**Hand-over after the visit to the water authority**

Their survey crews chart reservoirs and slow rivers, bed and banks together, often from beaches with no slipway. They want an unmanned hydrographic survey boat, 20 a year for the field offices.

**What it must do**
- Survey at 1 to 1.5 m/s, with 140 N of thrust to hold against a current, and push in any direction. The steering must deliver 6 N m.
- Run four hours at an average draw of 280 W. Their chargers serve 25.6 V lithium iron phosphate batteries.
- Carry 10 kg of extra instruments on deck.
- Let the crew set the propeller's depth by hand over at least 250 mm, and lift it clear for beaching without tools.
- Stay afloat after one hole.
- Stop the propeller from a switch on board and when the radio is lost.
- Be visible to other boats.

**Limits**
- Afloat with its drive down: 2.1 m by 1.3 m at most.
- 65 kg ready to run, without the extra instruments. It must come apart so that nobody lifts more than 20 kg.
- Fresh and brackish water, rain, grit.

**Their instruments**
- Lidar: 103 mm base, central 1/4-20 thread, two 4 mm dowel holes 88.9 mm apart. Our own structure may hide 15 degrees of its level view at most.
- Satellite antenna and receiver on 5/8-11 survey threads. Heading comes from two small aerials at least 650 mm apart.
- Echo sounder transducer: puck 60 mm across and 24 mm high, lead from its side. Its face must be level.

**Money and maker**
Target is 8,000 euros works cost, without the lidar and satellite equipment. The maker is a small boat and machine shop with two fitters. There is no budget for moulds of its own.

---

## What the water and the crew ask

The hard load is thrust on a long lever. With the propeller at its lowest, 140 N acts 881 mm below the tilt axis: 140 × 0.881 = 123 N m. That moment must reach a light hull.

The boat weighs about 55 kg and floats with 65 kg including the payload. Energy is 280 W × 4 h = 1,120 Wh, so a 25.6 V, 50 Ah battery (1,280 Wh) is the smallest sensible size.

## Choosing the layout

| Choice | Taken | Alternative | Why the alternative loses |
|---|---|---|---|
| Hull | U-shaped inflatable tube | Rigid glass-fibre floats | They need moulds; about 3 m² of skin weighs 14 kg at 3 mm, against 3.6 kg in coated fabric |
| Propulsion | One steerable pod | Two fixed thrusters | They turn the boat but cannot push it sideways |
| Pod's place | Bow | Stern | The U is open astern, so no tube crosses there to clamp to |
| Steering motor | Beside the shaft, geared | On top of the shaft | The shaft slides 300 mm, and would carry the motor with it |
| Instruments | Rigid deck on four legs | On the case lids | Opening a case would disturb the survey geometry |

The drive's 10 kg (estimated) sits about 1.4 m ahead of the seams between legs and stern cones. The battery case therefore goes aft, centred 0.48 m ahead of them.

## A hull that survives a hole

The legs are 312 mm in diameter. The bow thins to 256 mm and rises 85 mm. A baffle at the nose makes two chambers, and the floor is a third: a 96 mm drop-stitch cushion at 0.6 bar. One straight leg holds π × 0.156² × 0.68 m = 52 litres. With about 41 litres in the floor, that is 93 litres for 65 kg, before counting the sound half of the bow.

Long seams are butted and taped 40 mm wide on both faces. The floor hangs in a glued fabric strip, so it needs no brackets.

## Taking thrust into soft fabric

A 22 mm aluminium board stands on two stays in holders on the bow tube. Alone, they would peel. A rigid strap therefore reaches round the tube to a pad on its inboard side, 147 mm below the stays. At full depth the pad pushes with 140 × 787 / 147 = 750 N. The 38 × 14 mm strap bends at 750 × 140 / 1,241 mm³ = 85 MPa, about a third of 6061-T6's 240 MPa yield.

Two cheeks hook over the board. Hand screws clamp them, and two M6 safety screws tie them to it. With the clamps loose, each safety screw would take 140 × 837 / 42 / 2 = 1.4 kN, or 69 MPa. The safety screws are therefore part of the mount.

## Tilt, depth and steering

**Tilt.** A cross pin 104 mm from the axis drops into notches every 15 degrees. It carries 123 / 0.104 = 1,180 N, half in each cheek. A horn lifts it by hand.

**Depth.** The shaft is a 28.575 mm aluminium tube with a 3.175 mm wall. It slides 240 mm down and 60 mm up, and a thumb screw locks it. A key in a closed keyway carries steering torque and ends the travel. At full depth the keyway runs on below the sleeve's lower end, where the moment is 140 × 0.763 = 107 N m: about 83 MPa on the reduced section. At the top, the propeller still passes about 75 mm under the bow tube.

**Steering.** The gearmotor gives 4 N m continuously. A 28-tooth pinion on a 48-tooth gear makes that 6.9 N m before losses. The teeth push with 6 / 0.024 = 250 N, so a brass steady supports the pinion and spares the motor's shaft. Two 35 × 47 × 7 bearings, 126 mm apart, carry the sleeve. The lower one takes about 1.0 kN.

The range is ±200 degrees. The sensor on the pinion repeats every 210 degrees, so a magnet in the main gear tells the two readings apart at power-up.

**Propeller.** The motor gives 2 N m at 16 A. Its controller stops at 20 A, or 2.5 N m. Full throttle with the boat held takes 18 A, above the rated 16 A, so the motor's heating must be worked out. A 100 mm pitch at 1,400 rpm advances 2.3 m/s before slip.

## Keeping the instruments still

The deck is a 3.42 mm plate, 820 × 490 mm. Under 100 N at mid-span the plate alone would sag about 9 mm between its legs. With a rectangular tube along the front and aft edges it sags about 4 mm at the middle, even if the glue adds no stiffness: 2.6 mm in the tubes and 1.4 mm in the plate between them.

The forward legs are jointed, because their sockets lie 107 mm ahead of the deck's fixing points. Dowels at both ends of the mast fix the lidar's heading. The upright beside the lidar narrows to 10 mm at the window.

## Pieces for twenty boats

No piece needs a mould of our own. Boat fittings, cases, valves and connectors are catalogue parts, which serves the price.

| Family | Material | Process | What it asks of the shape |
|---|---|---|---|
| Hull and floor panels | Coated fabric | Cut, rolled or stretched over pads | Laps or tapes at every edge |
| Deck, trays, end plates | Aluminium 5052-H32 | Laser, some bent | Flat outlines |
| Side bars, tubes | Aluminium 6061-T6 | Sawn, drilled | Stock sections |
| Cheeks, board, strap, steering block | Aluminium 6061-T6 | Milled | Rounded inside corners |
| Sleeve, bells, plugs, sensor pot | Aluminium 6061-T6 | Turned | Fits cut in one chucking |
| Main gear, steady | Brass C360 | Hobbed; milled | Open access for the cutter |
| Pod shell, boss, skeg | Mild steel S235 | Turned or laser-cut, welded | Registers bored after welding |
| Jointed legs, propeller, handles | PA12 | Powder printed | Metal inserts or nuts for threads |

## Power, stop and cables

The red switch cuts the whole supply. The contactor drops the propulsion when the radio is lost. The case connectors are keyed by duty, so that no plug fits a socket that it could harm.

The motor cable loops outside the shaft, between a grip on the clamp and ties on the shaft, with enough slack to steer, stow and lower. No hole passes the bottom of either case.

## Building and servicing

The hull is closed and leak-tested first, then gets its floor and fittings. The four legs go into their sockets and are locked; then the deck plate is screwed down on them, and the mast set on it. Both cases are wired on the bench. The aft one slides in from astern and is held by a belt, and the forward one is strapped down. The drive is clamped on after them, and the flag goes in last. In the field, the battery case comes out once its belt and plugs are released.

## Check against the brief

| Target | Verdict |
|---|---|
| 2.1 × 1.3 m | Met: about 1.90 × 1.18 m, propeller swing and oar pins included |
| 65 kg; 20 kg lifts | Met by estimate: 55 kg; the heaviest lift is the battery case, about 17 kg |
| 10 kg payload | Deck sags about 4 mm; the grip of the front legs' joints is to be tested |
| 140 N thrust | To be tested; the mount is worked out for thrust ahead, but its glued pads are not for thrust astern or sideways, which must be done before release |
| 1 to 1.5 m/s | To be tested |
| Four hours at 280 W, 25.6 V | Met with a new battery at its nominal capacity: 1,280 / 280 = 4.6 h; at full throttle the drive alone draws 460 W and shortens this; what age and cold leave is still to be worked out |
| 6 N m steering, all directions | 6.9 N m before losses; to be tested |
| 250 mm depth range | Met: 300 mm |
| Lift for beaching, no tools | Met: tilted 90 degrees, the propeller hangs about 280 mm above the bow tube's underside; the flag must be pulled out first |
| Afloat after one hole | To be tested: the volume is enough, but the boat will heel toward the lost side; whether it capsizes must be calculated first |
| Lidar view | Met: about 9 degrees behind the upright, 2 behind an antenna lead and 1 behind the raised shaft, under 13 in all against 15 allowed |
| Aerials 650 mm apart | Met: 764 mm |
| Level sounder, instrument fits | Fits as given; a 2.2 degree wedge sets the puck parallel to the deck, whose trim afloat is to be tested |
| Stop functions | Provided; to be tested |
| Visibility | Flag and side reflectors; to be tested; a light for dusk and mist isn't in the model yet and must be added |
| Water, rain, grit | Seals, coatings and a zinc anode; to be tested; zinc passivates in fresh water, so another anode alloy must be chosen |
| 8,000 euros | Not costed: parts and hours must be priced before release; served by catalogue fittings, stock sections and no moulds |

**Weak spots that stay open**
- The strap pad presses at 750 N / 115 cm² = 0.65 bar, so the tube will dent and the drive will lean. How far is to be calculated, and the pad enlarged to suit.
- The pod tilts forward, so an obstacle ahead does not kick it up. It needs a breakaway link.
- The shaft's keyway is a notch where bending is highest. Fatigue there and in the strap has yet to be calculated.
- Steering has no hard stop; the controller keeps the range. A loose stop ring must be added to protect the motor cable.

design.py (build123d, millimetres) builds the pieces and their assembly, and ends with product, the parts list, where each made piece names the folder of its shop programs. Its other words: bodies: what moves as one, the first standing still; joins: how the copies of a body hold; joints: a tree, each at 0 in the pose drawn; after: joints that move first; holds_by: the pair that keeps a setting, or hand, or load; loose: taken away before the rest moves; stops: copies that meet at the end of a range; couples: gears, screws, belts and cables; springs: their two ends; cables: drawn only; order: each copy with the way it comes from, and how far; show: about six seconds of the product at work; carries: the load of its use; yearly: how many are made in a year; spec: the ratings, loads, sizes and flows of such a product; drives: what moves each axis; tools: tool points with their payload; balances: it walks, flies, swims or balances. Part 1 of 5:

FILE: design.py
"""Unmanned hydrographic survey boat on an inflatable U-shaped hull. x is starboard, y the bow, z up."""

import functools
import math

from build123d import *


# ---------------------------------------------------------------- sizes
# Places on the boat count from the middle of the deck's aft edge.
DECK_Z = 815  # over the skeg's tip

# Hull. Its own places count from the middle between the two cone seams.
SEAM_Y, SEAM_Z, TRIM = -95, -336, 2.2
TUBE_R, NOSE_R = 156, 128
SKIN = 1  # PVC-coated polyester
LEG_X, LEG_L, TOE = 424, 680, 1.4
BOW_Y, BOW_RISE, BOW_LEAD, BOW_FLAT = 1251, 85, 360, 215
TAPE_W, SEAM_ANGLE = 40, 90  # the long seams are butted, and taped on both faces
RING_SEAM, RING_LAP, TAPE_LAP = 674, 30, 19  # each leg laps over the bow's end, and each tape over the one that it meets
RAMP = 5  # formed fabric climbs by its thickness in this length
BAFFLE_RIM, BAFFLE_BULGE = 16, 45
CONE_LAP, CONE_KNEE, CONE_BLEND, CONE_ANGLE, CONE_L = 25, 32, 55, 28, 240
CAP_FROM, CAP_STEP, CAP_WALL, CAP_TIP_R, CAP_END = 218, 245, 3, 36, 290
VALVE_AT, VALVE_ANGLE, VALVE_HOLE, VALVE_D, DOUBLER_D = 104, 49, 44, 68, 118
STRAKE_ANGLE = 97
STRAKE = [(3, -29), (5, -24), (5, -18), (9, -14), (9, -4), (6, 0), (9, 4), (9, 14), (5, 18), (5, 24), (3, 29)]
STRIP_FROM, STRIP_L, STRIP_ANGLES, STRIP_T = 17, 520, (60, 82), 0.5
# Fittings: the way along the tube from the starboard seam, and degrees outboard of its crown.
OARLOCK_AT, CLIP_AT, EYE_AT, INNER_RING_AT = (155, 31), (640, 53), (46, 0), (60, -80)
CASE_LOOP_AT, BOW_LOOP_AT, NOSE_LOOP_ANGLE, CONE_RING_AT = (410, -60), (1228, -2), 128, (112, -118)
HANDLE_FROM, HANDLE_PITCH, HANDLE_W, WEB_T, STRAP_W = 277, 220, 30, 2, 36
OUTER_HANDLE, INNER_HANDLE, HANDLE_TAIL, BASE_W, BASE_TAIL = (24, 33), (-39, -30), 14, 50, 26
BUCKLE_ANGLE, BUCKLE_LIFT = 18, 10
PATCH_D, PATCH_T, RING_WIRE, RING_LIFT, RING_L = 62, 2, 4, 6, 26
PAD_T, BOW_PATCH_D, HOLDER_SKIRT = 3, 96, 16
OAR_PIN_D, OAR_PIN_L, OAR_PIN_Z, OAR_PIN_FROM = 9.525, 78, 15, 4
SOCKET_X, SOCKET_Z, SOCKET_SPAN, SOCKET_PAD = 390, -163, 432, 112
PLUG_D, PLUG_L, LOCK_Z, LOCK_SEAT = 22, 18, -8, 21

# Floor: a drop-stitch air cushion at 0.6 bar, tucked under the tubes. Its plan is that of the middle of its round edge.
FLOOR_Z, FLOOR_T, FLOOR_AFT, FLOOR_CORNER = -13, 96, 262, 22
RAIL_LAP, STITCH_D, STITCH_PITCH, FLOOR_VALVE_Y = 20, 2, 70, 1092
HANGER_W, HANGER_LAP, HANGER_FROM = 90, 27, 290  # the strip that the floor hangs in, and its lap on the tube
FLOOR_DRAINS, FLOOR_DRAIN_D = (740, 830, 920), 24  # punched in that strip, above the waterline
FIN_X, FIN_T, FIN_FOOT, FIN = 135, 6, 44, [(540, 0), (450, -86, 60), (315, -86, 5), (378, 0)]
CHOCK_W, CHOCK_H = 60, 25
SOUNDER_Y, SOUNDER_PAD, SOUNDER_PAD_H, SOUNDER_CABLE_D, PUCK_D, PUCK_H = 500, (110, 160), 12, 6, 60, 24
SHOE, SHOE_H, SHOE_SCREW_Y, SHOE_SEAT = (76, 124), 30, 46, 17
SADDLES, SADDLE_W = [(70, 400, 0), (118, 282, 90)], 30  # they hold the transducer's cable: x, y, turn

# Cases: width, depth, shell height, lid height, inner and outer rib, place along the hull
AFT_CASE, FORE_CASE = (436, 372, 149, 47, 150, 186, 482), (344, 264, 138, 48, 106, 140, 857)
CASE_WALL, CASE_R, LIP, LIP_T, RIB_T, RIB_OUT = 4.5, 28, 9, 11, 4, 17
CASE_PIN_D, CATCH_W, CATCH_PIN, CATCH_BEAD = 3, 29, (2, 24, 40), (2, 0.6)  # the latch's pin: in from the lip's edge, height, length
HINGE_OUT, HINGE_R, HINGE_MID, HINGE_L = 10, 4.5, 12, 28
BUMPER_R, PADLOCK_R, PADLOCK_ANGLE, PADLOCK_D, PROTECTOR_T = 36, 28, 24, 8, 0.8
CORNER_GUSSETS, LABEL_RECESS, LABEL_Y = (0, 20, 40), (90, 45, 0.6), 72  # on the aft lid, in degrees round each corner; on the forward lid
BELT_Z, PLUG_X, PLUG_Z, SWITCH_AT, METER_AT, VENT_AT = 108, 168, 48, (-26, 34), (50, 34), (-12, 82)
CARRY_OUT, CARRY_Z = (14, 31), (122, 144)  # the bar of a case's handle
BUCKLE_L, BUCKLE_BITE, BUCKLE_TAIL, BUCKLE_LEAN = 40, 0.2, 50, 31
# Plugs in the side walls: side, place along the wall, and how far their cable is turned down
AFT_SIDE_PLUGS, AFT_SIDE_PLUG_Z = [(1, -30, 90), (-1, -50, 0), (-1, 120, 0)], 108
FORE_SIDE_PLUGS, FORE_PLUG_Z, FORE_PLUG_TURN = [(-1, 70, 0), (1, 70, 0), (1, -10, -60)], 70, 120
# Each tray is screwed to blind bosses in its case's bottom
AFT_TRAY, AFT_BOSSES = (-200, 200, -154, 177), [(x, y) for x in (-60, 60) for y in (-138, 158)]
FORE_TRAY, FORE_BOSSES = (-135, 135, -95, 95), [(x, y) for x in (-122, 122) for y in (-82, 82)]
TRAY_T, TRAY_BOSS, TRAY_PILOT, TRAY_SCREW = 4.76, 14, 3.6, (4.8, 16)
# Units on the trays: length, width, height, x, y, turn
AFT_UNITS = {"Fuse block": (76, 52, 34, 160, -70, 90), "Echo sounder": (104, 80, 46, 159, 70, 90), "Network switch": (80, 56, 28, -146, -98, 90),
             "Converter": (72, 60, 32, -168, -8, 90), "Computer": (104, 80, 46, -159, 105, 90)}
FORE_UNITS = {"Propulsion controller": (96, 66, 36, -70, -30, 180), "Contactor": (52, 44, 56, -76, 52, 180), "Autopilot": (82, 46, 20, 25, 62, 0),
              "Radio": (56, 40, 20, 85, 14, 0)}
EAR, EAR_T, STANDOFF_D = 12, 2, 4.2
METER_SCREW_X, BEZEL, METER_CUTOUT = 24, (58, 36, 7), (38, 24)
PANEL_SEAL, BOLT_SEAL, SEAL_GROOVE, FORE_VENT_Z = (22, 1.5), (10, 1.5), 3, 50
PCB_T, DRIVE_BOARD, DRIVE_BOARD_AT, STANDOFF_H = 1.6, (110, 66), (54, -48), 10
DRIVE_BOARD_HOLES = [(x, y) for x in (-50, 50) for y in (-28, 28)]
BOARD_PLUGS = {"supply": (46, -8, 10), "coil": (38, 27, 7), "steering": (-46, 0, 7), "command": (-4, 27, 7)}
# The battery stands in the aft case, aft of the middle of the boat's buoyancy.
BATTERY, BATTERY_Y, POLE_AT, POLE_H, LUG_T, LUG_L = (228, 260, 133), 9, (80, -104), 3, 5, 26  # 25.6 V 50 Ah
BATTERY_PAD, BATTERY_PAD_Y, BATTERY_SEAT = (210, 30, 5), 100, 3.5  # two foam strips, and their height when clamped
CLAMP_BAR, CLAMP_ROD_Y, CLAMP_ROD_L = (25.4, 300, 12.7), 139, 150
FUSE_H, FUSE_OUT, FUSE_BAR_T, FUSE_BUSH, FUSE_STUD_L = 11, 46, 3, (12, 20, 10), 27  # the bush: neck, body, depth

# Deck
DECK_W, DECK_L, DECK_T = 820, 490, 3.42
BAR_W, BAR_L, BAR_T, EDGE_W, EDGE_WALL = 50.8, 165, 12.7, 25.4, 1.6
BAR_SCREW_X, BAR_SCREW_Y = (370, 400), (15, 45, 150)
POST_D, POST_WALL, SPIGOT_L, POST_FOOT_H, POST_HEAD_H = 25.4, 1.6, 40, 16, 22
KNUCKLE_D, KNUCKLE_T, ELBOW_H, ARM_ANGLE = 34, 13, 48, 54
KNUCKLE_TEETH, KNUCKLE_TOOTH = 20, (5, 1.7)  # the arm leans by three teeth
MAST_X, MAST_Y, MAST_L, MAST_CAP = -335, 88, 291, 3
MAST_PLATE, MAST_PLATE_OUT = (76.2, 100), 23  # spreads the mast's moment under the deck
MAST_DOWEL, MAST_DOWEL_X, MAST_DOWEL_DEEP, MAST_DOWEL_FIT = (3, 8), 8, 5, 3.03  # two in each plug fix the lidar's heading
ARM_W, ARM_T, UPRIGHT_T, UPRIGHT_H, UPRIGHT_WIDE_H, NECK_W, TOP_ARM_T = 26, 12, 10, 184, 80, 10, 11
TOP_ARM_KEY = 3  # the upright is let into the top arm
LIDAR_D, LIDAR_BASE, LIDAR_WINDOW, LIDAR_CAP, DOWEL_PCD = 103, 12, 43, 27, 88.9
POT_Z, POT_H, POT_BORE, POT_TOP, POT_FLAT, POT_BACK, POT_LID_T = 345, 43, 74, 6, 50, 48, 3.04
POT_SCREW_PCD, POT_SCREW_ANGLES, COAX_ANGLE, COAX_Z = 90, range(0, 360, 60), 232, 22
POT_SEAL, POT_GROOVE, SOCKET_GROOVE = (78, 2), (2.7, 1.55), (1.35, 0.72)  # the grooves' width and depth
YOKE_OUT, YOKE_TAIL, YOKE_H, YOKE_Z = 62, 16, 28, 13
FOOT_SCREW_X, YOKE_ROWS = 6.2, (7, 21)
YOKE_SCREWS = [(y, z) for y in (-7, 7) for z in YOKE_ROWS]
BLOCK_W, BLOCK_H, BLOCK_T, BLOCK_PLUG_Z, BLOCK_LEAD_Z, BLOCK_SCREW = 30, 42, 9, 11, 32, (10, 23)
STUD_D, STUD_PITCH, STUD_L, STUD_HEAD = 15.875, 25.4 / 11, 27, (22, 7)  # 5/8-11 UNC survey thread
STUD_HOLE, STUD_RELIEF, DOWEL_DEEP = 16.5, (12.8, 4), 4
POT_WAYS = [(12.5, BLOCK_PLUG_Z), (7, BLOCK_LEAD_Z)]
LEAD_D, LEAD_SLEEVE = 6.6, 9
RECEIVER_AT, DOME_AT, PATCH_AERIAL_AT = (322, 101), (0, 370), (382, 255)
DECK_CABLE_HOLES = [(-181, 154, 20), (158, 160, 9)]
BOX_Y, BOX_L, BOX_W, BOX_H, BOX_LIFT, BOX_WALL, BOX_PORT = 159, 180, 122, 70, 4, 2.5, 5.5
BOX_GASKET = 1.5
END_T, END_FOOT, END_BOLT = 1.9, 22, (14, 48)
WHIP_AT, BOX_PLUG_AT, SMA_AT, SMA_D = (-28, 47), (0, 40), [(-25, 47), (-8, 47)], 6.35  # SMA, 1/4-36

# Bow mount
BOARD_Y, BOARD_T, BOARD_W, BOARD_H, BOARD_TOP = 1228, 22, 220, 84, -79
SAFETY_Z = -86  # two screws tie the cheeks to the board, from the pivot
STAY_X, STAY_Z, STAY_D, STAY_L, HOLDER_Y = 80, -133, 19.05, 82, 1175
# The board's strap reaches round the bow tube to a third pad, which takes the thrust's moment.
STAY_BAR_W, STAY_BAR_T, STAY_BAR_SLOPE = 38, 14, 100
STAY_BAR_FOOT, STAY_BAR_SCREWS = (22, -27, 41), (-16, 30)  # the foot's thickness, then heights from the stays
STRAP_PAD_Y, STRAP_PAD_Z, STRAP_PAD = 1014, -280, 110
PIVOT_Y, PIVOT_Z, CHEEK_X, CHEEK_T = 1263, -39, 29.5, 15
CHEEK_MID = CHEEK_X + CHEEK_T / 2
CHEEK = [(125, 13, 2), (-145, 19, 42), (-145, -76, 4), (-123, -76, 2), (-123, -27, 18), (-43, -27, 6), (-36, -40, 3), (-13, -40),
         (-13, -116, 2), (94, -116, 115)]
CHEEK_PANELS = [[(-17, 10, 4), (-139, 13, 36), (-139, -28, 3.3), (-131, -28, 3.3), (-131, 5, 28), (-17, 1, 4)],
                [(-17, -4, 4), (-126, 0, 16), (-126, -21, 3.5), (-17, -21, 4)], [(17, 8, 4), (116, 6, 3.5), (110, -20, 4), (17, -20, 4)],
                [(-5, -28, 4), (104, -28, 3.5), (83, -108, 98), (-5, -108, 4)]]
PANEL_DEEP, TRACK_DEEP, RELIEF_D, NOTCH_WINDOW = 2.5, 8, 8, 6.5
LATCH_R, LATCH_LIFT, LATCH_D, LATCH_L, LATCH_BAR, NOTCH_STEP, STOW = 104, 8, 8, 73, 7.938, 15, 90
FORK_W, FORK_Z, ROD_GUIDE = LATCH_D + 0.2, LATCH_LIFT - LATCH_R + LATCH_D / 2, 5.3
LATCH_WIRE, LATCH_COILS, LATCH_FREE = 1, 16, 62
BRIDGE_Y, BRIDGE_Z, BRIDGE_L, BRIDGE_H, BRIDGE_T, CLAMP_X, CLAMP_L = -123, -63, 134, 24, 19, 54, 140
WEB_AT, WEB_SECTION = (-134, -36), (19.05, 25.4)
PAD_D, PAD_H, PAD_SOCKET, PAD_BORE = 28, 9, 5, 10.2
HANDLE_SEAT, HANDLE_PIN, HANDLE_TURNS = 16, (4, 22), (75, 35)
GRIP_X, GRIP_SCREW, GRIP_W, GRIP_T = 18, -12, 12, 1.2  # the motor cable's clip

# Steering block. Its places count from the shaft's axis at the height of the pivot.
SHAFT_OFF, HALF_W, BLOCK_AFT = 60, 29, -71
BLOCK_TOP, BLOCK_FOOT, CHAMBER_Z = 10, -116, -14
MODULE, GEAR_TEETH, PINION_TEETH, GEAR_W, GEAR_Z, BACKLASH = 1, 48, 28, 10, -9, 0.08
CENTRES = MODULE * (GEAR_TEETH + PINION_TEETH) / 2
GEAR_HUB, PINION_HUB = (45, 19.5), (16, 18)  # diameter, height with the teeth
D_BORE, D_FLAT, MAGNET_SEAT = 6.04, 2.53, (6.1, 2)  # for the gearmotor's 6 mm shaft with its flat
STEADY_L, STEADY_W, STEADY_RING, STEADY_H, STEADY_T, STEADY_SPAN = 50, 9, 22, 16.5, 4, 33
MOTOR_D, MOTOR_L, MOTOR_BORE_Z, MOTOR_SCREW, PLATE_T, PLATE_EAR = 28, 72, -99, 10, 3.04, 21
WIRE_WAY, ROD_HOLE, SPRING_BORE, SPRING_SEAT = (14, -46, 10.5, 103), 6.5, 10, -52
SLEEVE_D, SLEEVE_BORE, SLEEVE_Z, SLEEVE_SEAT, KNOB_HOLE = 35, 28.8, (-118, 54), 1, 6.2
CIRCLIP_Z, CIRCLIP_T, CIRCLIP_W, CIRCLIP_GROOVE = -110.2, 1.5, 2.3, (33.9, 1.6)  # snap ring SW 35, under the lower bearing's inner ring
GEAR_KEY, GEAR_KEY_SEAT, GEAR_KEYWAY, DEPTH_KEY, DEPTH_KEY_R = (5, 3, 16), 1.9, 18.7, (5, 5, 14), 12.3  # DIN 6885 A: width, height, length
INDEX_R, INDEX_AT, INDEX_MAGNET = 20, 105, (3, 3)  # the magnet in the main gear meets the index switch at this steering angle
RACE_D, RACE_W, RACE_GAP, SEAL_T, SEAL_SUNK, RACE_SEAT, RACE_RELIEF = 47, 7, (38.6, 43.4), 5, 0.5, 14.5, (44, 1)  # bearings 6807 and their seals
RACE_BORE = RACE_D - 0.02  # N7
GASKET_T, COVER_T, NECK_D, NECK_H, THRUST_T, COLLAR_D, COLLAR_H, COLLAR_FOOT = 1, 14, 55, 21.5, 1.5, 48, 20, 3
COVER_DOWELS, COVER_DOWEL_DEEP = [(-22, -52.5), (22, -52.5)], 6
COVER_SCREWS = [(-23.5, 23.5), (23.5, 23.5), (-11, -66), (11, -66)]
SENSOR_BOARD, SENSOR_SHIFT, SENSOR_HOLE_X, SENSOR_DEEP, SENSOR_PLUG = (44, 28.5), 5.25, 18, 3.5, (11.8, 4.2, 4.3)
STEERING, DEPTH = 200, (-240, 60)

# Shaft and pod. Pod places count aft from the shaft's axis.
SHAFT_D, SHAFT_WALL, SHAFT_L, KEYWAY_W, KEYWAY_DEEP, TOP_BOLT = 28.575, 3.175, 990, 5.1, 2.1, 66
POD_Z, SHAFT_FOOT, BOSS_D, BOSS_FOOT, BOSS_TOP, BOSS_BOLT = -680, 66, 38.1, 35, 105, 86
FIT_BOLT, FIT_HOLE = (6, 40, 9.5), 6.03  # ISO 7379: shoulder, its length, and the length of its M5 thread
MOTOR_CABLE_D, STEERING_CABLE_D, CLIP_Z, CLIP_W, CLIP_T = 8, 6, (200, 350), 8, 1.5
SHELL_D, SHELL_WALL, SHELL_FROM, SHELL_L, REGISTER_D, REGISTER_L = 82.55, 4.76, -45, 130, 74, 10
BELL_ROOM, TIE_X, BRUSH_SCREW, GLAND_AT, GLAND_SEAT = 50, 31, 29.5, 14, 38.5
NOSE_L, NOSE_SEAT, TAIL_L, TAIL_SEAT, TIE_SEAT = 92, 26, 30, 3, 14
BELL_WAY, NOSE_ROOM, GLAND_SPOT, TIE_SPOT, AXLE_RELIEF, KEY_DEEP = 20, 12, 24, 11, (6.2, 2.5), 2.5
TIE_SEAL, TIE_RECESS = (5, 1.5), (7.4, 2)  # an O-ring on each through-bolt's plain shank, squeezed by a fifth
BEARING, LIP_SEAL, END_FLOAT, COMMUTATOR_R = (10, 26, 8), (10, 22, 7), 0.3, 14
AXLE_D, AXLE_FROM, AXLE_BODY, AXLE_THREAD, AXLE_END, KEY, KEY_AT = 12.7, -78.7, (-71 + END_FLOAT, 88), 148, 165, (4, 40), 30
PROP_D, PROP_PITCH, PROP_AT, HUB_L, SHEAR_PIN_AT = 230, 100, 117, 35, 120
SKEG_T, SKEG_H = 3.04, DECK_Z + POD_Z - SHELL_D / 2
SKEG = [(-25, 0), (65, 0), (82, -SKEG_H, 6), (48, -SKEG_H, 10)]
ANODE, ANODE_AT, DRAIN_D = (30, 8), (42, -30), 4
FLAG_ROD_D, FLAG_ROD_L, FLAG_SOCKET, FLAG_BOSS, FLAG_T, FLAG_H, FLAG_TURN = 6, 555, 40, 14, 0.5, 225, 208
FLAG = [(0, 0), (72, -6), (95, -62), (137, -75), (115, -20), (120, 0), (32, 195), (4, FLAG_H), (0, FLAG_H)]

EDGE = 0.8  # the chamfer on pins
RUBBER_SQUEEZED, FOAM_SQUEEZED = 0.8, 0.7  # what is left of a seal's thickness
# Depths of the blind threads, by the piece or by the screw that goes in
TAPS = {"Transducer pad": 10, "Tray boss": 13, "Yoke screw": 9.2, "Block screw": 7.5,
        "Board stay": 20, "Board strap": 15, "Strap pad": 13, "Post head": 16, "Mast plug": 17, "Upright screw": 10, "Top arm screw": 10, "Lid screw": 7, "Data box": 12, "Clamp web": 12,
        "Pivot screw": 15, "Plate screw": 8, "Cover screw": 11.5, "Sensor screw": 6, "Tie bolt": 18, "Brush screw": 7, "Safety screw": 14.5}
INSERTS = {5: 8, 8: 12}  # the length of a heat-set insert, by its thread
PITCH = {3: 0.5, 4: 0.7, 5: 0.8, 6: 1, 8: 1.25, 10: 1.5}
CLEAR = {3: 3.4, 4: 4.5, 5: 5.5, 6: 6.6, 8: 9}
X, Y, Z = Vector(1, 0, 0), Vector(0, 1, 0), Vector(0, 0, 1)
SIDES = (1, -1)  # starboard, port
UP = (Align.CENTER, Align.CENTER, Align.MIN)
CUT = Mode.SUBTRACT


# ---------------------------------------------------------------- features
def sin(angle):
    return math.sin(math.radians(angle))


def cos(angle):
    return math.cos(math.radians(angle))


def polar(r, angle, z=0):
    return Vector(r * cos(angle), r * sin(angle), z)


def outline(points):
    """A face through corners (u, v), or (u, v, radius) where the corner is rounded."""
    corners, turns, edges = [Vector(*p[:2]) for p in points], [], []
    for k, (here, point) in enumerate(zip(corners, points)):
        back, on = (corners[k - 1] - here).normalized(), (corners[(k + 1) % len(points)] - here).normalized()
        r, half = point[2] if len(point) > 2 else 0, back.get_angle(on) / 2
        cut = r * cos(half) / sin(half)
        turns.append((here + back * cut, here + (back + on).normalized() * (r / sin(half) - r), here + on * cut) if r else (here,))
    for turn, following in zip(turns, turns[1:] + turns[:1]):
        if len(turn) == 3:
            edges.append(Edge.make_three_point_arc(*turn))
        if (following[0] - turn[-1]).length > 1e-4:
            edges.append(Edge.make_line(turn[-1], following[0]))
    return Face(Wire(edges))


def frame_of(x0, x1, y0, y1, r=0):
    return [(x0, y0, r), (x1, y0, r), (x1, y1, r), (x0, y1, r)]


def oblong(w, h, r=0):
    return frame_of(-w / 2, w / 2, -h / 2, h / 2, r)


def both_sides(half):
    return half + [(-p[0], *p[1:]) for p in half[::-1]]


def prism(points, start, end, plane=Plane.XY, mode=Mode.ADD):
    prisms([(points, start)], end - start, plane, mode)


def prisms(sketches, length, plane=Plane.XY, mode=Mode.ADD):
    """Extrudes several (corners, start) sketches as one feature."""
    extrude([plane.offset(start) * outline(points) for points, start in sketches], amount=length, dir=plane.z_dir, mode=mode)


def turned(profile, mode=Mode.ADD):
    """Revolves (radius, z) corners about z."""
    revolve(Plane.XZ * outline(profile), Axis.Z, mode=mode)


def ring(bore, d, z0, z1, edge=0):
    """The profile of a ring or disc, with its outer edges chamfered."""
    rim = [(d / 2 - edge, z0), (d / 2, z0 + edge), (d / 2, z1 - edge), (d / 2 - edge, z1)] if edge else [(d / 2, z0), (d / 2, z1)]
    return [(bore / 2, z0), *rim, (bore / 2, z1)]


def pin(d, start, way, length, mode=Mode.ADD):
    with Locations(Plane(start, z_dir=way)):
        Cylinder(d / 2, length, align=UP, mode=mode)


def hole(d, start, way, depth):
    pin(d, start, way, depth, CUT)


def holes(d, starts, way, depth):
    with Locations(*(Plane(start, z_dir=way) for start in starts)):
        Cylinder(d / 2, depth, align=UP, mode=CUT)


def pilot_depth(d, depth):
    return depth + 2.5 * PITCH[d]


def tapped(d, start, way, depth):
    """A blind metric thread, and the drilled hole under it."""
    hole(d, start, way, depth)
    hole(d - PITCH[d], start, way, pilot_depth(d, depth))


def insert_seat(d, start, way, depth):
    hole(d + 1, start, way, depth)


def countersunk(d, start, way, depth):
    """The hole for an ISO 10642 screw."""
    with Locations(Plane(start, z_dir=way)):
        Cone(1.12 * d, d / 2, 0.62 * d, align=UP, mode=CUT)
    hole(CLEAR[d], start, way, depth)


def band(inner, outer, start, end, spread=0):
    """A sector of a ring, between two angles; its outer arc reaches further each way by spread."""
    ends = [[polar(r, a) for a in (start - more, (start + end) / 2, end + more)] for r, more in ((inner, 0), (outer, spread))]
    return Face(Wire([Edge.make_three_point_arc(*ends[1]), Edge.make_line(ends[1][2], ends[0][2]),
                      Edge.make_three_point_arc(*ends[0][::-1]), Edge.make_line(ends[0][0], ends[1][0])]))


def hexagon(across):
    return [tuple(polar(across / 2 / cos(30), 60 * k))[:2] for k in range(6)]


def bent(line, t):
    """The section of sheet t thick whose face runs along line; the metal lies to its left, and bends have the radius t inside."""
    points, near, far = [Vector(*p) for p in line], [], []
    ways = [(b - a).normalized() for a, b in zip(points, points[1:])]
    for k, here in enumerate(points):
        before, after = ways[max(k - 1, 0)], ways[min(k, len(ways) - 1)]
        turn = round(before.cross(after).Z)
        shift = Z.cross(before + after) * (t if turn else t / 2)
        near.append((here.X, here.Y, {1: 2 * t, -1: t, 0: 0}[turn]))
        far.append((here.X + shift.X, here.Y + shift.Y, {1: t, -1: 2 * t, 0: 0}[turn]))
    return near + far[::-1]


def lapped(line):
    """The section of fabric whose face runs along a stepped line; it lies to the line's left."""
    return [corner[:2] for corner in bent(line, SKIN)]


def teeth(count):
    """A spur gear's face: involute flanks at 20 degrees, with a gap on +x."""
    pitch_r, edges = MODULE * count / 2, []
    base, root, tip = pitch_r * cos(20), pitch_r - 1.25 * MODULE, pitch_r + MODULE
    involute = lambda r: math.degrees(math.tan(a := math.acos(min(base / r, 1))) - a)
    gap = lambda r: 90 / count + math.degrees(BACKLASH / 2 / pitch_r) + involute(r) - involute(pitch_r)
    low = max(base, root + 0.35 * MODULE)
    for k in range(count):
        mid = 360 * k / count
        down, up = ([polar(r, mid + way * gap(r)) for r in (low, (low + tip) / 2, tip)] for way in (-1, 1))
        floor = [polar(root, mid + way * gap(low) * 0.6) for way in (-1, 1)]
        edges += [Edge.make_three_point_arc(*down[::-1]), *Wire.make_polygon([down[0], *floor, up[0]], close=False).edges(),
                  Edge.make_three_point_arc(*up), Edge.make_line(up[-1], polar(tip, mid + 360 / count - gap(tip)))]
    return Face(Wire(edges))


def facing(point, way):
    return Plane(point, z_dir=way).location


def half_turn(side):
    return Rot(0, 0, 0 if side > 0 else 180)


# ---------------------------------------------------------------- the hull's lines
DECK = Pos(0, 0, DECK_Z)
HULL = DECK * Pos(0, SEAM_Y, SEAM_Z) * Rot(-TRIM, 0, 0)
LEG_WAY = polar(1, 90 + TOE)
BOW_START = X * LEG_X + LEG_WAY * LEG_L
BOW_LINE = Edge.make_bezier(BOW_START, BOW_START + LEG_WAY * BOW_LEAD, (BOW_FLAT, BOW_Y, BOW_RISE), (0, BOW_Y, BOW_RISE))
NOSE = LEG_L + BOW_LINE.length
BLEND_RUN = CONE_BLEND * sin(CONE_ANGLE / 2) / cos(CONE_ANGLE / 2)
LEG_TAIL, CONE_FROM = CONE_KNEE - BLEND_RUN, CONE_KNEE + BLEND_RUN * cos(CONE_ANGLE)
BAND_FROM, BAND_TO = LEG_TAIL - CONE_LAP, CONE_FROM + CONE_LAP * cos(CONE_ANGLE)
BOW_EDGE = RING_SEAM - RING_LAP
RING_TAPE = (BOW_EDGE - TAPE_W / 2, BOW_EDGE + TAPE_W / 2)


def station(s):
    """The plane across the tube (x outboard, y up) and the tube's radius, s from the starboard seam."""
    run = min(s, 2 * NOSE - s)
    centre, way, r = X * LEG_X + LEG_WAY * run, LEG_WAY, TUBE_R
    if run > LEG_L:
        u = (run - LEG_L) / (NOSE - LEG_L)
        centre, way, r = BOW_LINE @ u, BOW_LINE % u, TUBE_R - (TUBE_R - NOSE_R) * u * u * (3 - 2 * u)
    if s > NOSE:
        centre, way = Vector(-centre.X, centre.Y, centre.Z), Vector(way.X, -way.Y, -way.Z)
    return Plane(centre, x_dir=way.cross(Z), z_dir=-way), r


def stations(start, end, count):
    return [station(start + (end - start) * k / count) for k in range(count + 1)]


def skin(s, angle, side=1):
    """The place of a fitting on the tube: z out of the fabric, x toward the outboard side."""
    plane, r = station(s if side > 0 else 2 * NOSE - s)
    normal = plane.x_dir * sin(angle) + plane.y_dir * cos(angle)
    return Plane(plane.origin + normal * r, x_dir=plane.x_dir * cos(angle) - plane.y_dir * sin(angle), z_dir=normal).location


def tube_near(s, place, lift=0):
    """The tube round station s, grown by lift, as seen from a place in the hull."""
    if s < LEG_L:
        return place.inverse() * Solid.make_cylinder(TUBE_R + lift, 300, station(s)[0].offset(-150))
    circles = [plane * Wire.make_circle(r + lift).rotate(Axis.Z, -70) for plane, r in stations(s - 120, s + 120, 8)]
    return place.inverse() * Solid.make_loft(circles)


def leg(side):
    return HULL * Pos(side * LEG_X, 0, 0) * Rot(0, 0, side * TOE)


def cone_r(z, lift=0):
    return TUBE_R + (lift - (z - CONE_KNEE) * sin(CONE_ANGLE)) / cos(CONE_ANGLE)


def cone(side, angle):
    """A stern cone's place: z aft along its axis, x at that angle outboard of the crown."""
    return leg(side) * Rot(0, side * angle, 0) * Plane((0, 0, 0), x_dir=Z, z_dir=-Y).location


def on_cone(z):
    return Pos(cone_r(z), 0, z) * Rot(0, 90 - CONE_ANGLE, 0)


def cone_profile(lift, end=CONE_L):
    """The outer face of a leg's end and its cone, grown by lift."""
    r, knee = TUBE_R + lift, CONE_KNEE + lift * sin(CONE_ANGLE / 2) / cos(CONE_ANGLE / 2)
    return [(r, BAND_FROM), (r, knee, CONE_BLEND + lift), (cone_r(end, lift), end)]


def cone_core(lift, end=CONE_L):
    return [(0, BAND_FROM), *cone_profile(lift, end), (0, end)]


def cone_near(z, lift=0):
    return on_cone(z).inverse() * Solid.revolve(Plane.XZ * outline(cone_core(lift)), 360, Axis.Z).rotate(Axis.Z, 180)


def socket(side, forward=False):
    """The mouth of a deck socket; its bore stands upright."""
    way = Vector(-side * sin(TOE), cos(TOE) * cos(TRIM), -cos(TOE) * sin(TRIM))
    return DECK * Pos(Vector(side * SOCKET_X, BAR_L / 2, SOCKET_Z) + way * (SOCKET_SPAN if forward else 0))


# ---------------------------------------------------------------- hull
def make_leg_tube():
    with BuildPart() as part:
        turned(ring(2 * (TUBE_R - SKIN), 2 * TUBE_R, 0, LEG_TAIL + RING_SEAM))
    return part.part


def leg_section(line):
    """Fabric along a leg: the corners of its outer face are (layers over the skin's outside, s)."""
    return lapped([(TUBE_R + layers * SKIN, s) for layers, s in line])


def leg_strip(line, half, angle=SEAM_ANGLE):
    """That fabric, half degrees to each side of an angle outboard of the crown; z runs along the leg."""
    return Solid.revolve((Plane.XZ * outline(leg_section(line))).rotate(Axis.Z, angle - 90 - half), 2 * half, Axis.Z)


def on_both_legs(strip):
    starboard = Plane(X * LEG_X, x_dir=LEG_WAY.cross(Z), z_dir=LEG_WAY) * strip
    add([starboard, starboard.mirror(Plane.YZ)])


def ring_tape_section():
    return leg_section([(-1, RING_TAPE[0]), (-1, BOW_EDGE), (-2, BOW_EDGE), (-2, RING_TAPE[1])])


def make_seam_tape():  # seals the edge of the bow's end to the leg
    with BuildPart() as part:
        turned(ring_tape_section())
    return part.part


def tape_half(r):
    return math.degrees(TAPE_W / 2 / r)


def tape_section(r, angle=0, fillet=0):
    """Seam tape that lies on the radius r; inside the tube, with a fillet of adhesive along each edge."""
    return band(r, r + SKIN, angle - tape_half(r), angle + tape_half(r), math.degrees(fillet / r))


def make_leg_inner_tape():  # laps over the cone's band and over the ring tape
    aft, fore = -BAND_FROM, RING_TAPE[0]
    with BuildPart() as part:
        add(leg_strip([(-2, aft - TAPE_LAP), (-2, aft), (-1, aft), (-1, fore), (-2, fore), (-2, fore + TAPE_LAP)], tape_half(TUBE_R - 2 * SKIN)))
    return part.part


def bow_tape(layers, angle, end, fillet=0):
    """Seam tape in one length round the bow, and on along both legs."""
    with BuildPart() as part:
        loft([plane * tape_section(r + (layers - 1) * SKIN, 90 - angle, fillet) for plane, r in stations(LEG_L, 2 * NOSE - LEG_L, 24)])
        on_both_legs(leg_strip([*end, (layers, LEG_L)], tape_half(TUBE_R + (layers - 1) * SKIN), angle))
    return part.part


def bow_inner_tape(angle):  # passes under the baffle's rim, and laps over both ring tapes
    edge = RING_TAPE[1]
    return bow_tape(-1, angle, [(-3, edge - TAPE_LAP), (-3, edge), (-2, edge), (-2, RING_SEAM), (-1, RING_SEAM + RAMP)], RAMP)


def make_cone_seam_tape():
    with BuildPart() as part:
        loft([Pos(0, 0, z) * tape_section(cone_r(z)) for z in (CONE_FROM, (CONE_FROM + CAP_FROM) / 2, CAP_FROM)])
    return part.part


def make_cone_inner_tape():  # laps over the cone's band, and onto the ledge in its cap
    line = [(-2, BAND_TO - TAPE_LAP), (-2, BAND_TO), (-1, BAND_TO), (-1, CONE_L), (-6, CONE_L)]
    with BuildPart() as part:
        turned([(cone_r(z, lift), z) for lift, z in lapped([(layers * SKIN, z) for layers, z in line])])
        prism(frame_of(0, TUBE_R, -TAPE_W / 2, TAPE_W / 2), 0, CONE_L, mode=Mode.INTERSECT)
    return part.part


def bow_sections(way):
    """Half rings from leg to leg, above (1) or below (-1) the bow's middle."""
    sections = []
    for plane, r in stations(LEG_L, 2 * NOSE - LEG_L, 24):
        q = r - SKIN
        edges = [Edge.make_three_point_arc((r, 0), (0, way * r), (-r, 0)), Edge.make_line((-r, 0), (-q, 0)),
                 Edge.make_three_point_arc((-q, 0), (0, way * q), (q, 0)), Edge.make_line((q, 0), (r, 0))]
        sections.append(plane * Face(Wire(edges)))
    return sections


def bow_panel(way):
    """One U-shaped panel with no cross seams. Its ends are stepped in, to lie inside the legs"""
    with BuildPart() as part:
        loft(bow_sections(way))
        on_both_legs(leg_strip([(-1, BOW_EDGE), (-1, RING_SEAM), (0, RING_SEAM + RAMP), (0, LEG_L)], 90, 90 - 90 * way))
    return part.part


def make_bow_top():
    return bow_panel(1)


def make_bow_bottom():
    return bow_panel(-1)


def baffle_profile(lift):
    r = NOSE_R - SKIN + lift
    return [(r, 0), (r, BAFFLE_RIM + 14 + lift, 20 + lift), (r * 0.55, BAFFLE_RIM + BAFFLE_BULGE + lift, 120), (0, BAFFLE_RIM + BAFFLE_BULGE + lift)]


def baffle_dome(lift):
    """The room within the baffle's outer face, grown by lift; its rim climbs over both inner tapes and their fillets."""
    steps = [Solid.extrude(tape_section(NOSE_R - 2 * SKIN + lift, seam, RAMP), Z * BAFFLE_BULGE) for seam in (0, 180)]
    return Solid.revolve(Plane.XZ * outline([(0, 0), *baffle_profile(lift)]), 360, Axis.Z).rotate(Axis.Z, 90) - steps


def make_baffle():  # parts the hull into two chambers
    with BuildPart() as part:
        add(baffle_dome(0))
        add(baffle_dome(-SKIN), mode=CUT)
    return part.part


def make_cone_band():  # laps under the leg and the cone
    with BuildPart() as part:
        turned(cone_profile(-SKIN, BAND_TO) + cone_profile(-2 * SKIN, BAND_TO)[::-1])
    return part.part


def make_stern_cone():
    face = [(cone_r(z), z) for z in (CONE_FROM, CONE_L)]
    with BuildPart() as part:
        turned(face + [(r - SKIN * cos(CONE_ANGLE), z - SKIN * sin(CONE_ANGLE)) for r, z in face[::-1]])
        with Locations(on_cone(VALVE_AT)):
            Cylinder(VALVE_HOLE / 2, 30, mode=CUT)
    return part.part


def make_cone_cap():
    skirt = [(cone_r(z, CAP_WALL / 2), z) for z in (CAP_FROM, CAP_STEP)]
    with BuildPart() as part:
        turned([(0, CAP_FROM), *skirt, (cone_r(CAP_STEP, CAP_WALL), CAP_STEP), (cone_r(CAP_END, 2 * CAP_WALL), CAP_END, CAP_TIP_R), (0, CAP_END)])
        turned(cone_core(0), CUT)
        turned([(0, CONE_L - 1), (38, CONE_L - 1), (20, CAP_END - 6, 22), (0, CAP_END - 6)], CUT)
    return part.part


def make_valve_doubler():
    with BuildPart() as part:
        Cylinder(DOUBLER_D / 2, 60)
        add(cone_near(VALVE_AT, SKIN), mode=Mode.INTERSECT)
        add(cone_near(VALVE_AT), mode=CUT)
        Cylinder(VALVE_HOLE / 2, 30, mode=CUT)
    return part.part


def valve(seat):
    with BuildPart() as part:
        turned([(0, -12), (VALVE_D / 2, -12), (VALVE_D / 2, 4, 3), (26, 5), (25, 2), (23, 2), (22, 6, 1.5), (0, 6)])
        add(seat, mode=CUT)
        pin(VALVE_HOLE - 0.4, Z * 1.5, -Z, 34)
        prism(oblong(40, 6, 2), 6, 10)
        hole(22, Z * -33, Z, 28)
    return part.part


def make_valve():
    return valve(cone_near(VALVE_AT, SKIN))


def make_rubbing_strake():
    sections = []
    for plane, r in stations(2, 2 * NOSE - 2, 48):
        edge = r * math.radians(STRAKE_ANGLE - SEAM_ANGLE) - TAPE_W / 2  # its upper half lies on the seam tape
        back = [(SKIN, 29), (SKIN, 19), (SKIN, 9), (SKIN, edge - 0.5), (0, edge - 2), (0, -17), (0, -29)]
        sections.append(plane * outline([tuple(polar(r + h, 90 - STRAKE_ANGLE + math.degrees(v / r)))[:2] for h, v in STRAKE + back]))
    with BuildPart() as part:
        loft(sections)
    return part.part


def make_reflector():
    with BuildPart() as part:
        revolve(Plane.XZ * outline(frame_of(TUBE_R, TUBE_R + STRIP_T, 0, STRIP_L)), Axis.Z, STRIP_ANGLES[1] - STRIP_ANGLES[0])
    return part.part


def handle_place(angles, along, past=0):
    return skin(HANDLE_FROM + HANDLE_PITCH * along + past, angles[0] + (angles[1] - angles[0]) * (along / 3) ** 4)


def handle_run(tail, steps=6):
    """(pitches along, mm past the end) from end to end of a handle."""
    return [(0, -tail), *((k / steps, 0) for k in range(3 * steps + 1)), (3, tail)]


def webbing_handle(angles, arches):
    """Webbing that is sewn to its base at four places and arches between them; each place has two bar tacks."""
    sections, w = [], HANDLE_W / 2
    for along, past in handle_run(HANDLE_TAIL):
        lift = SKIN - 0.2 + arches[min(int(along), 2)] * sin(180 * along) ** 4
        sections.append(handle_place(angles, along, past) * (Plane.XZ * outline(frame_of(-w, w, lift, lift + WEB_T))))
    loft(sections)
    add([handle_place(angles, k) * Solid.make_box(HANDLE_W + 6, 5, 3.6, Plane((-w - 3, y, SKIN + 0.4))) for k in range(4) for y in (-7, 2)], clean=False)


@functools.cache
def handle_base(angles):
    """The strip of hull fabric that spreads a handle's pull over the tube."""
    sections = []
    for along, past in handle_run(BASE_TAIL):
        r = station(HANDLE_FROM + HANDLE_PITCH * along + past)[1]
        half = math.degrees(BASE_W / 2 / r)
        sections.append(handle_place(angles, along, past) * Pos(0, 0, -r) * (Plane.XZ * band(r, r + SKIN, 90 - half, 90 + half)))
    with BuildPart() as part:
        loft(sections)
        prism(oblong(SOCKET_PAD + 2, SOCKET_PAD + 2, 26), -80, 20, Plane(HULL.inverse() * socket(1, True)), CUT)
    return part.part


@functools.cache
def make_outer_handle():
    with BuildPart() as part:
        webbing_handle(OUTER_HANDLE, (14, 7, 20))
    return part.part


@functools.cache
def make_inner_handle():
    with BuildPart() as part:
        webbing_handle(INNER_HANDLE, (10, 5, 8))
    return part.part


def port(make, *sizes):
    with BuildPart() as part:
        add(make(*sizes).mirror(Plane.YZ))
    return part.part


def make_port_outer_handle():
    return port(make_outer_handle)


def make_port_inner_handle():
    return port(make_inner_handle)


def ring_patch(tube, turn=0, skirt=0):
    """A glue-on patch with the tab that holds its ring."""
    with BuildPart() as part:
        if skirt:
            Cylinder(skirt / 2, 60)
            add(tube(SKIN), mode=Mode.INTERSECT)
        Cylinder(PATCH_D / 2, 40)
        add(tube(PATCH_T), mode=Mode.INTERSECT)
        tab = Plane.XZ.rotated((0, 0, turn))
        prism([(-16, -3), (6, -3), (6, RING_LIFT + 4, 4), (-5, RING_LIFT + 4, 4), (-16, 1)], -8, 8, tab)
        hole(RING_WIRE + 0.2, Z * RING_LIFT - tab.z_dir * 9, tab.z_dir, 18)
        add(tube(0), mode=CUT)
    return part.part


def make_ring_patch():
    return ring_patch(lambda lift: tube_near(INNER_RING_AT[0], skin(*INNER_RING_AT), lift))


def make_case_patch():
    return ring_patch(lambda lift: tube_near(CASE_LOOP_AT[0], skin(*CASE_LOOP_AT), lift), 90)


def make_cone_patch():
    return ring_patch(lambda lift: cone_near(CONE_RING_AT[0], lift))


@functools.cache
def make_bow_patch():
    return ring_patch(lambda lift: tube_near(BOW_LOOP_AT[0], skin(*BOW_LOOP_AT), lift), skirt=BOW_PATCH_D)


def make_port_bow_patch():
    with BuildPart() as part:
        add(make_bow_patch().mirror(Plane.XZ))
    return part.part


def make_nose_patch():
    return ring_patch(lambda lift: tube_near(NOSE, skin(NOSE, NOSE_LOOP_ANGLE), lift))


def wire_ring(points):
    path = Pos(0, 0, RING_LIFT) * outline(points).outer_wire()
    with BuildPart() as part:
        sweep(Plane(path @ 0, z_dir=path % 0) * Face(Wire.make_circle(RING_WIRE / 2)), path)
    return part.part


def make_d_ring():
    return wire_ring([(0, -15, 4), (RING_L, -15, 14), (RING_L, 15, 14), (0, 15, 4)])


def make_strap_loop():
    return wire_ring(frame_of(0, RING_L, -STRAP_W / 2 - 5, STRAP_W / 2 + 5, 4))


def webbing(line, plane):
    """A strap along a line in that plane."""
    spine = Edge.make_spline(line)
    marks = [(spine @ (k / 60), Z.cross(spine % (k / 60)) * (WEB_T / 2)) for k in range(61)]
    left, right = [p + n for p, n in marks], [p - n for p, n in marks]
    edges = [Edge.make_spline(left), Edge.make_line(left[-1], right[-1]), Edge.make_spline(right[::-1]), Edge.make_line(right[0], left[0])]
    extrude(plane.offset(-STRAP_W / 2) * Face(Wire(edges)), amount=STRAP_W, dir=plane.z_dir)


def sewn_eye(centre, way):
    pin(RING_WIRE + 2 * WEB_T, centre - way * (STRAP_W / 2 + 1), way, STRAP_W + 2)
    hole(RING_WIRE + 0.2, centre - way * STRAP_W, way, 2 * STRAP_W)


def strap(line, plane):
    webbing(line, plane)
    sewn_eye(plane.from_local_coords(line[0]), plane.z_dir)


@functools.cache
def make_bow_strap():
    plane, r = station(BOW_LOOP_AT[0])
    eye = Vector(RING_L, r + RING_LIFT).rotate(Axis.Z, -BOW_LOOP_AT[1])
    lifts = ((BUCKLE_ANGLE, BUCKLE_LIFT), (36, 7), (55, 4), (72, 5), (88, 11), (104, 11), (122, 4), (138, 1.4), (154, 1.1), (170, 1.1))
    with BuildPart() as part:
        strap([eye, *(polar(r + lift, 90 - angle) for angle, lift in lifts)], plane)
        buckle = Plane(skin(BOW_LOOP_AT[0], BUCKLE_ANGLE)).offset(BUCKLE_LIFT)
        with BuildSketch(buckle):
            RectangleRounded(34, STRAP_W + 10, 4)
            with GridLocations(14, 0, 2, 1):
                Rectangle(9, STRAP_W + 2, mode=CUT)
        extrude(amount=4.5, both=True)
    return part.part


def make_port_bow_strap():
    return port(make_bow_strap)


def make_board_strap():  # drawn lying, from the board's aft face: x is the boat's y, and y its z
    (foot, low, high), t = STAY_BAR_FOOT, STAY_BAR_T
    pad, bolt, end, mitre = STRAP_PAD_Y - BOARD_Y, STRAP_PAD_Z - STAY_Z, STRAP_PAD_Z - STAY_Z - 18, t * sin(22.5) / cos(22.5)
    bend = pad - t + STAY_BAR_SLOPE
    with BuildPart() as part:
        prism([(0, low, 1), (0, high, 1), (-foot, high, 3), (-foot, 0, 12), (bend, 0, 30 + t), (pad - t, -STAY_BAR_SLOPE, 30 + t), (pad - t, end, 3), (pad, end, 1),
               (pad, -STAY_BAR_SLOPE - mitre, 30), (bend + mitre, -t, 30), (-foot, -t, 8), (-foot, low, 3)], -STAY_BAR_W / 2, STAY_BAR_W / 2)
        hole(CLEAR[8], (pad, bolt), -X, t)
        for y in STAY_BAR_SCREWS:
            tapped(8, (0, y), -X, TAPS["Board strap"])
    return part.part

def make_strap_pad():  # origin on its face
    place = HULL.inverse() * DECK * Pos(0, STRAP_PAD_Y, STRAP_PAD_Z)
    tube, seam = lambda lift: tube_near(NOSE, place, lift), (place.inverse() * skin(NOSE, -SEAM_ANGLE)).position
    with BuildPart() as part:
        prism(oblong(STRAP_PAD, STRAP_PAD, 26), -60, 0, Plane.XZ)
        add(tube(PAD_T), mode=Mode.INTERSECT)
        prism(oblong(STAY_BAR_W + 10, 60, 8), -30, 0, Plane.XZ)
        hole(8, (0, 0, 0), Y, TAPS["Strap pad"])
        add(tube(0), mode=CUT)
        add(tube(SKIN) & Solid.make_box(200, 100, TAPE_W + 8, Plane(seam - (100, 50, TAPE_W / 2 + 4))), mode=CUT)
    return part.part


def glued_pad(points, tube):
    """The flange of a fitting, which lies on the tube."""
    prism(points, -80, 20)
    add(tube(PAD_T), mode=Mode.INTERSECT)


def leg_under(lift):
    return tube_near(0, skin(0, 0), lift)


def make_oarlock():
    with BuildPart() as part:
        glued_pad(oblong(94, 188, 30), leg_under)
        prism(oblong(66, 164, 22), -10, 6)
        for way in SIDES:
            hump = [(0, 18 * way), (20, 18 * way, 3), (19, 74 * way, 14), (0, 74 * way)]
            revolve(Pos(0, 0, 10) * outline(hump), Axis((0, 0, 10), Y))
        revolve(Pos(0, 0, 12) * outline([(0, -15), (23, -15, 4), (23, 15, 4), (0, 15)]), Axis((0, 0, 12), Y))
        pin(26, (0, -20, 11), Y, 40)
        pin(17, (0, 0, OAR_PIN_Z), X, 29)
        hole(OAR_PIN_D + 0.2, (OAR_PIN_FROM, 0, OAR_PIN_Z), X, 30)
        add(leg_under(0), mode=CUT)
    return part.part


def make_oar_pin():
    with BuildPart() as part:
        turned(ring(0, OAR_PIN_D, 0, OAR_PIN_L, EDGE))
    return part.part


def make_oar_pin_cap():
    with BuildPart() as part:
        turned([(0, 8), (11, 8, 5), (11, -4, 2), (7.5, -10), (OAR_PIN_D / 2 + 0.1, -10), (OAR_PIN_D / 2 + 0.1, 0), (0, 0)])
    return part.part


def make_oar_clip():
    with BuildPart() as part:
        glued_pad(oblong(76, 50, 24), leg_under)
        prism([(-22, -6), (22, -6), (15, 14), (-15, 14)], -12, 12, Plane.XZ)
        pin(50, (0, -12, 27), Y, 24)
        hole(33, (0, -13, 27), Y, 26)
        prism([(-11, 36), (11, 36), (17, 54), (-17, 54)], -13, 13, Plane.XZ, CUT)
        add(leg_under(0), mode=CUT)
    return part.part


def make_rope_eye():
    with BuildPart() as part:
        glued_pad(oblong(64, 84, 26), leg_under)
        prism(oblong(42, 70, 16), -8, 5)
        with BuildSketch(Plane.YZ):
            add(outline([(-31, -8), (31, -8), (22, 44, 23), (-22, 44, 23)]))
        extrude(amount=14, both=True)
        fillet([e for e in part.edges() if abs(e.center().X) > 13.9 and e.center().Z > 8], 5)
        hole(20, (-20, 0, 22), X, 40)
        add(leg_under(0), mode=CUT)
    return part.part


def lock_hole():
    hole(CLEAR[5], (0, 0, LOCK_Z), X, 40)
    hole(10, (LOCK_SEAT, 0, LOCK_Z), X, 30)


@functools.cache
def make_socket_pad():
    tube = lambda lift: tube_near(BAR_L / 2 - SEAM_Y, HULL.inverse() * socket(1), lift)
    with BuildPart() as part:
        glued_pad(oblong(SOCKET_PAD, SOCKET_PAD, 26), tube)
        turned([(0, 0), (27, 0, 4), (28, -12), (32, -14), (47, -46), (0, -46)])
        for turn in (45, 135):
            prism([(-58, -50), (58, -50), (58, -38), (31, -13), (-31, -13), (-58, -38)], -2.5, 2.5, Plane.XZ.rotated((0, 0, turn)))
        turned([(0, 0), (PLUG_D / 2 + 1, 0), (PLUG_D / 2 + 0.2, -0.8), (PLUG_D / 2 + 0.2, -PLUG_L - 1), (0, -PLUG_L - 1)], CUT)
        lock_hole()
        add(tube(0), mode=CUT)
    return part.part


def make_port_socket_pad():
    return port(make_socket_pad)


@functools.cache
def make_stay_holder():
    place = HULL.inverse() * DECK * Pos(STAY_X, HOLDER_Y, STAY_Z)
    tube = lambda lift: tube_near(NOSE - STAY_X, place, lift)
    with BuildPart() as part:
        for more, t in ((HOLDER_SKIRT, SKIN), (0, PAD_T)):
            prism(frame_of(-42 - more, 42 + more, -76 - more, 48 + more, 16 + more), -110, 0)
            add(tube(t), mode=Mode.INTERSECT)
        prism([(-48, -80), (40, -80), (38, 0), (-34, 0)], -15, 15, Plane.YZ)
        revolve(outline([(0, -42), (21, -42, 9), (21, 40, 3), (0, 40)]), Axis.Y)
        hole(STAY_D + 0.3, Y * (BOARD_Y - STAY_L - HOLDER_Y), Y, STAY_L)
        hole(STAY_D - 3, Y * -42, Y, STAY_L)
        add(tube(0), mode=CUT)
    return part.part


def make_port_stay_holder():
    return port(make_stay_holder)


def make_board_stay():
    with BuildPart() as part:
        turned(ring(0, STAY_D, 0, STAY_L, EDGE))
        tapped(8, Z * STAY_L, -Z, TAPS["Board stay"])
    return part.part


def make_motor_board():
    with BuildPart() as part:
        prism(frame_of(-BOARD_W / 2, BOARD_W / 2, -BOARD_H, 0, 5), -BOARD_T, 0)
        for side in SIDES:
            countersunk(8, (side * STAY_X, STAY_Z - BOARD_TOP, 0), -Z, BOARD_T)
            countersunk(6, (side * CHEEK_MID, PIVOT_Z + SAFETY_Z - BOARD_TOP, -BOARD_T), Z, BOARD_T)
        for z in STAY_BAR_SCREWS:
            countersunk(8, (0, STAY_Z + z - BOARD_TOP, 0), -Z, BOARD_T)
    return part.part


# ---------------------------------------------------------------- floor; its fittings' origins on its top face, or on its underside for what hangs there
RAIL_R, FLOOR_MID = FLOOR_T / 2 - SKIN, FLOOR_Z - FLOOR_T / 2
CHOCK_L = FORE_CASE[-1] - FORE_CASE[1] / 2 - AFT_CASE[-1] - AFT_CASE[1] / 2
PUCK = Pos(0, 0, SHOE_H) * Rot(TRIM, 0, 0)  # in its shoe, the transducer's face is level with the deck


def floor_edge(s):
    """Where the floor lies against the tube: the middle of its round edge, the level way to the tube, and how many degrees under the tube's middle."""
    plane, r = station(s)
    reach = r + SKIN + RAIL_R
    under = math.degrees(math.asin((plane.origin.Z - FLOOR_MID) / plane.y_dir.Z / reach))
    centre = plane.from_local_coords(polar(reach, 180 + under))
    return centre, Vector(*tuple(plane.origin - centre)[:2]).normalized(), under


def floor_plan(inset=0):
    bow = [Vector(centre.X, centre.Y) - out * inset for centre, out, _ in (floor_edge(LEG_L + (NOSE - LEG_L) * k / 12) for k in range(25))]
    corner = bow[0] - LEG_WAY * ((bow[0].Y - FLOOR_AFT - inset) / LEG_WAY.Y)
    stern = outline(both_sides([(corner.X, corner.Y, FLOOR_CORNER - inset), (bow[0].X, bow[0].Y)])).edges().sort_by(Axis.Y)[:-1]
    return Face(Wire([*stern, Edge.make_spline(bow, tangents=[LEG_WAY, Vector(LEG_WAY.X, -LEG_WAY.Y)])]))


def floor_panel(*valves):
    with BuildPart() as part:
        extrude(floor_plan(), amount=SKIN, dir=Z)
        for y in valves:
            hole(VALVE_HOLE, Y * y, Z, SKIN)
    return part.part


def make_floor_top():
    return floor_panel(FLOOR_VALVE_Y)


def make_floor_bottom():
    return floor_panel()


def make_floor_rail():
    """The tape that closes the floor's round edge, and laps under both panels."""
    section = band(RAIL_R - SKIN, RAIL_R, -90, 90) + [outline(frame_of(-RAIL_LAP, 0, z, z + SKIN)) for z in (-RAIL_R, RAIL_R - SKIN)]
    with BuildPart() as part:
        sweep(Plane((0, FLOOR_AFT, 0), x_dir=-Y, z_dir=-X) * section.face(), floor_plan().outer_wire(), is_frenet=False)
    return part.part


def make_floor_core():
    """Drop-stitch cloth: two faces, tied by threads that keep the floor flat under pressure."""
    plan, room = floor_plan(RAIL_LAP + 0.5), floor_plan(RAIL_LAP + 1.5)
    grid = [Vector(STITCH_PITCH * (i + 0.5), FLOOR_AFT + STITCH_PITCH * (k + 0.5)) for i in range(-3, 3) for k in range(12)]
    with BuildPart() as part:
        extrude([Pos(0, 0, z) * plan for z in (-RAIL_R, RAIL_R - SKIN)], amount=SKIN, dir=Z)
        with Locations(*(point for point in grid if room.is_inside(point))):
            Cylinder(STITCH_D / 2, 2 * RAIL_R)
        hole(VALVE_HOLE, Y * FLOOR_VALVE_Y, Z, RAIL_R)
    return part.part


def make_floor_hanger():
    """A strip that is glued to the tube and round the floor's edge, from leg to leg"""
    arc = lambda plane, r, start, end: Edge.make_three_point_arc(*(plane.from_local_coords(polar(r, a)) for a in (start, (start + end) / 2, end)))
    sections, wrap = [], math.degrees((HANGER_W - HANGER_LAP) / RAIL_R)
    for s in (HANGER_FROM + (NOSE - HANGER_FROM) * k / 24 for k in range(49)):
        (tube, r), (centre, out, under) = station(s), floor_edge(s)
        edge, up, lap = Plane(centre, x_dir=out, z_dir=out.cross(Z)), 90 - Z.get_angle(tube.origin - centre), math.degrees(HANGER_LAP / r)
        on_tube = [arc(tube, r + t, 180 + under - lap, 180 + under) for t in (0, SKIN)]
        on_floor = [arc(edge, RAIL_R + t, up, up - wrap) for t in (SKIN, 0)]
        ends = [Edge.make_line(on_tube[0] @ 0, on_tube[1] @ 0), Edge.make_line(on_floor[0] @ 1, on_floor[1] @ 1)]
        sections.append(Wire([ends[0], on_tube[1], on_floor[1], ends[1], on_floor[0], on_tube[0]]))
    with BuildPart() as part:
        add(Solid.make_loft(sections))
        for s in (place for run in FLOOR_DRAINS for place in (run, 2 * NOSE - run)):
            centre = floor_edge(s)[0]
            hole(FLOOR_DRAIN_D, centre, station(s)[0].origin - centre, FLOOR_T)
    return part.part


def floor_under(lift):
    return Solid.make_cylinder(100, 100, Plane.XY.offset(lift - 100))


def make_floor_valve():
    return valve(floor_under(0))


def make_floor_patch():
    return ring_patch(floor_under)


def make_case_chock():
    with BuildPart() as part:
        prism(oblong(CHOCK_W, CHOCK_L), 0, CHOCK_H)
    return part.part


def make_tracking_fin():  # soft, so that it folds over on a beach
    with BuildPart() as part:
        prism(FIN, -FIN_T / 2, FIN_T / 2, Plane.YZ)
        prism(frame_of(-FIN_FOOT / 2, FIN_FOOT / 2, FIN[-1][0] - 6, FIN[0][0] + 6, 10), -PAD_T, 0)
    return part.part


def make_transducer_pad():  # z points down
    with BuildPart() as part:
        prism(oblong(*SOUNDER_PAD, 40), 0, PAD_T)
        prism(oblong(*SHOE, 36), 0, SOUNDER_PAD_H)
        holes(5, [(0, way * SHOE_SCREW_Y, SOUNDER_PAD_H) for way in SIDES], -Z, TAPS["Transducer pad"])
    return part.part


def make_transducer_shoe():  # a wedge; z points down and y aft
    with BuildPart() as part:
        prism(oblong(*SHOE, 36), 0, 2 * SHOE_H)
        split(bisect_by=Plane(PUCK), keep=Keep.BOTTOM)
        fillet(part.faces().sort_by(Axis.Z)[-1].edges(), 5)
        with Locations(PUCK):
            Cylinder(PUCK_D / 2 + 0.2, 2 * PUCK_H, mode=CUT)
        prism(frame_of(0, SHOE[0], -SOUNDER_CABLE_D / 2 - 0.5, SOUNDER_CABLE_D / 2 + 0.5), 4 - PUCK_H, 1, Plane(PUCK), CUT)
        for way in SIDES:
            hole(CLEAR[5], Y * way * SHOE_SCREW_Y, Z, SHOE_SEAT)
            hole(10, (0, way * SHOE_SCREW_Y, SHOE_SEAT), Z, SHOE_H)
    return part.part


def make_transducer():  # origin on its face
    with BuildPart() as part:
        turned(ring(0, PUCK_D, -PUCK_H, 0, 1))
    return part.part


def make_cable_saddle():
    d = SOUNDER_CABLE_D
    with BuildPart() as part:
        prism(oblong(SADDLE_W, SADDLE_W, 8), 0, PATCH_T)
        prism([(-d, 0), (d, 0), (d, PATCH_T + d + 3, d - 0.5), (-d, PATCH_T + d + 3, d - 0.5)], -5, 5, Plane.XZ)
        hole(d + 0.4, (0, -5, PATCH_T + d / 2 + 0.5), Y, 10)
    return part.part


# ---------------------------------------------------------------- cases; their handles lie toward -y
def lip_places(case, way):
    """On the lip's edge between each pair of ribs: at the latches (1) or at the hinges (-1)."""
    return [half_turn(way) * Pos(side * (case[4] + case[5]) / 2, -case[1] / 2 - LIP) for side in SIDES]
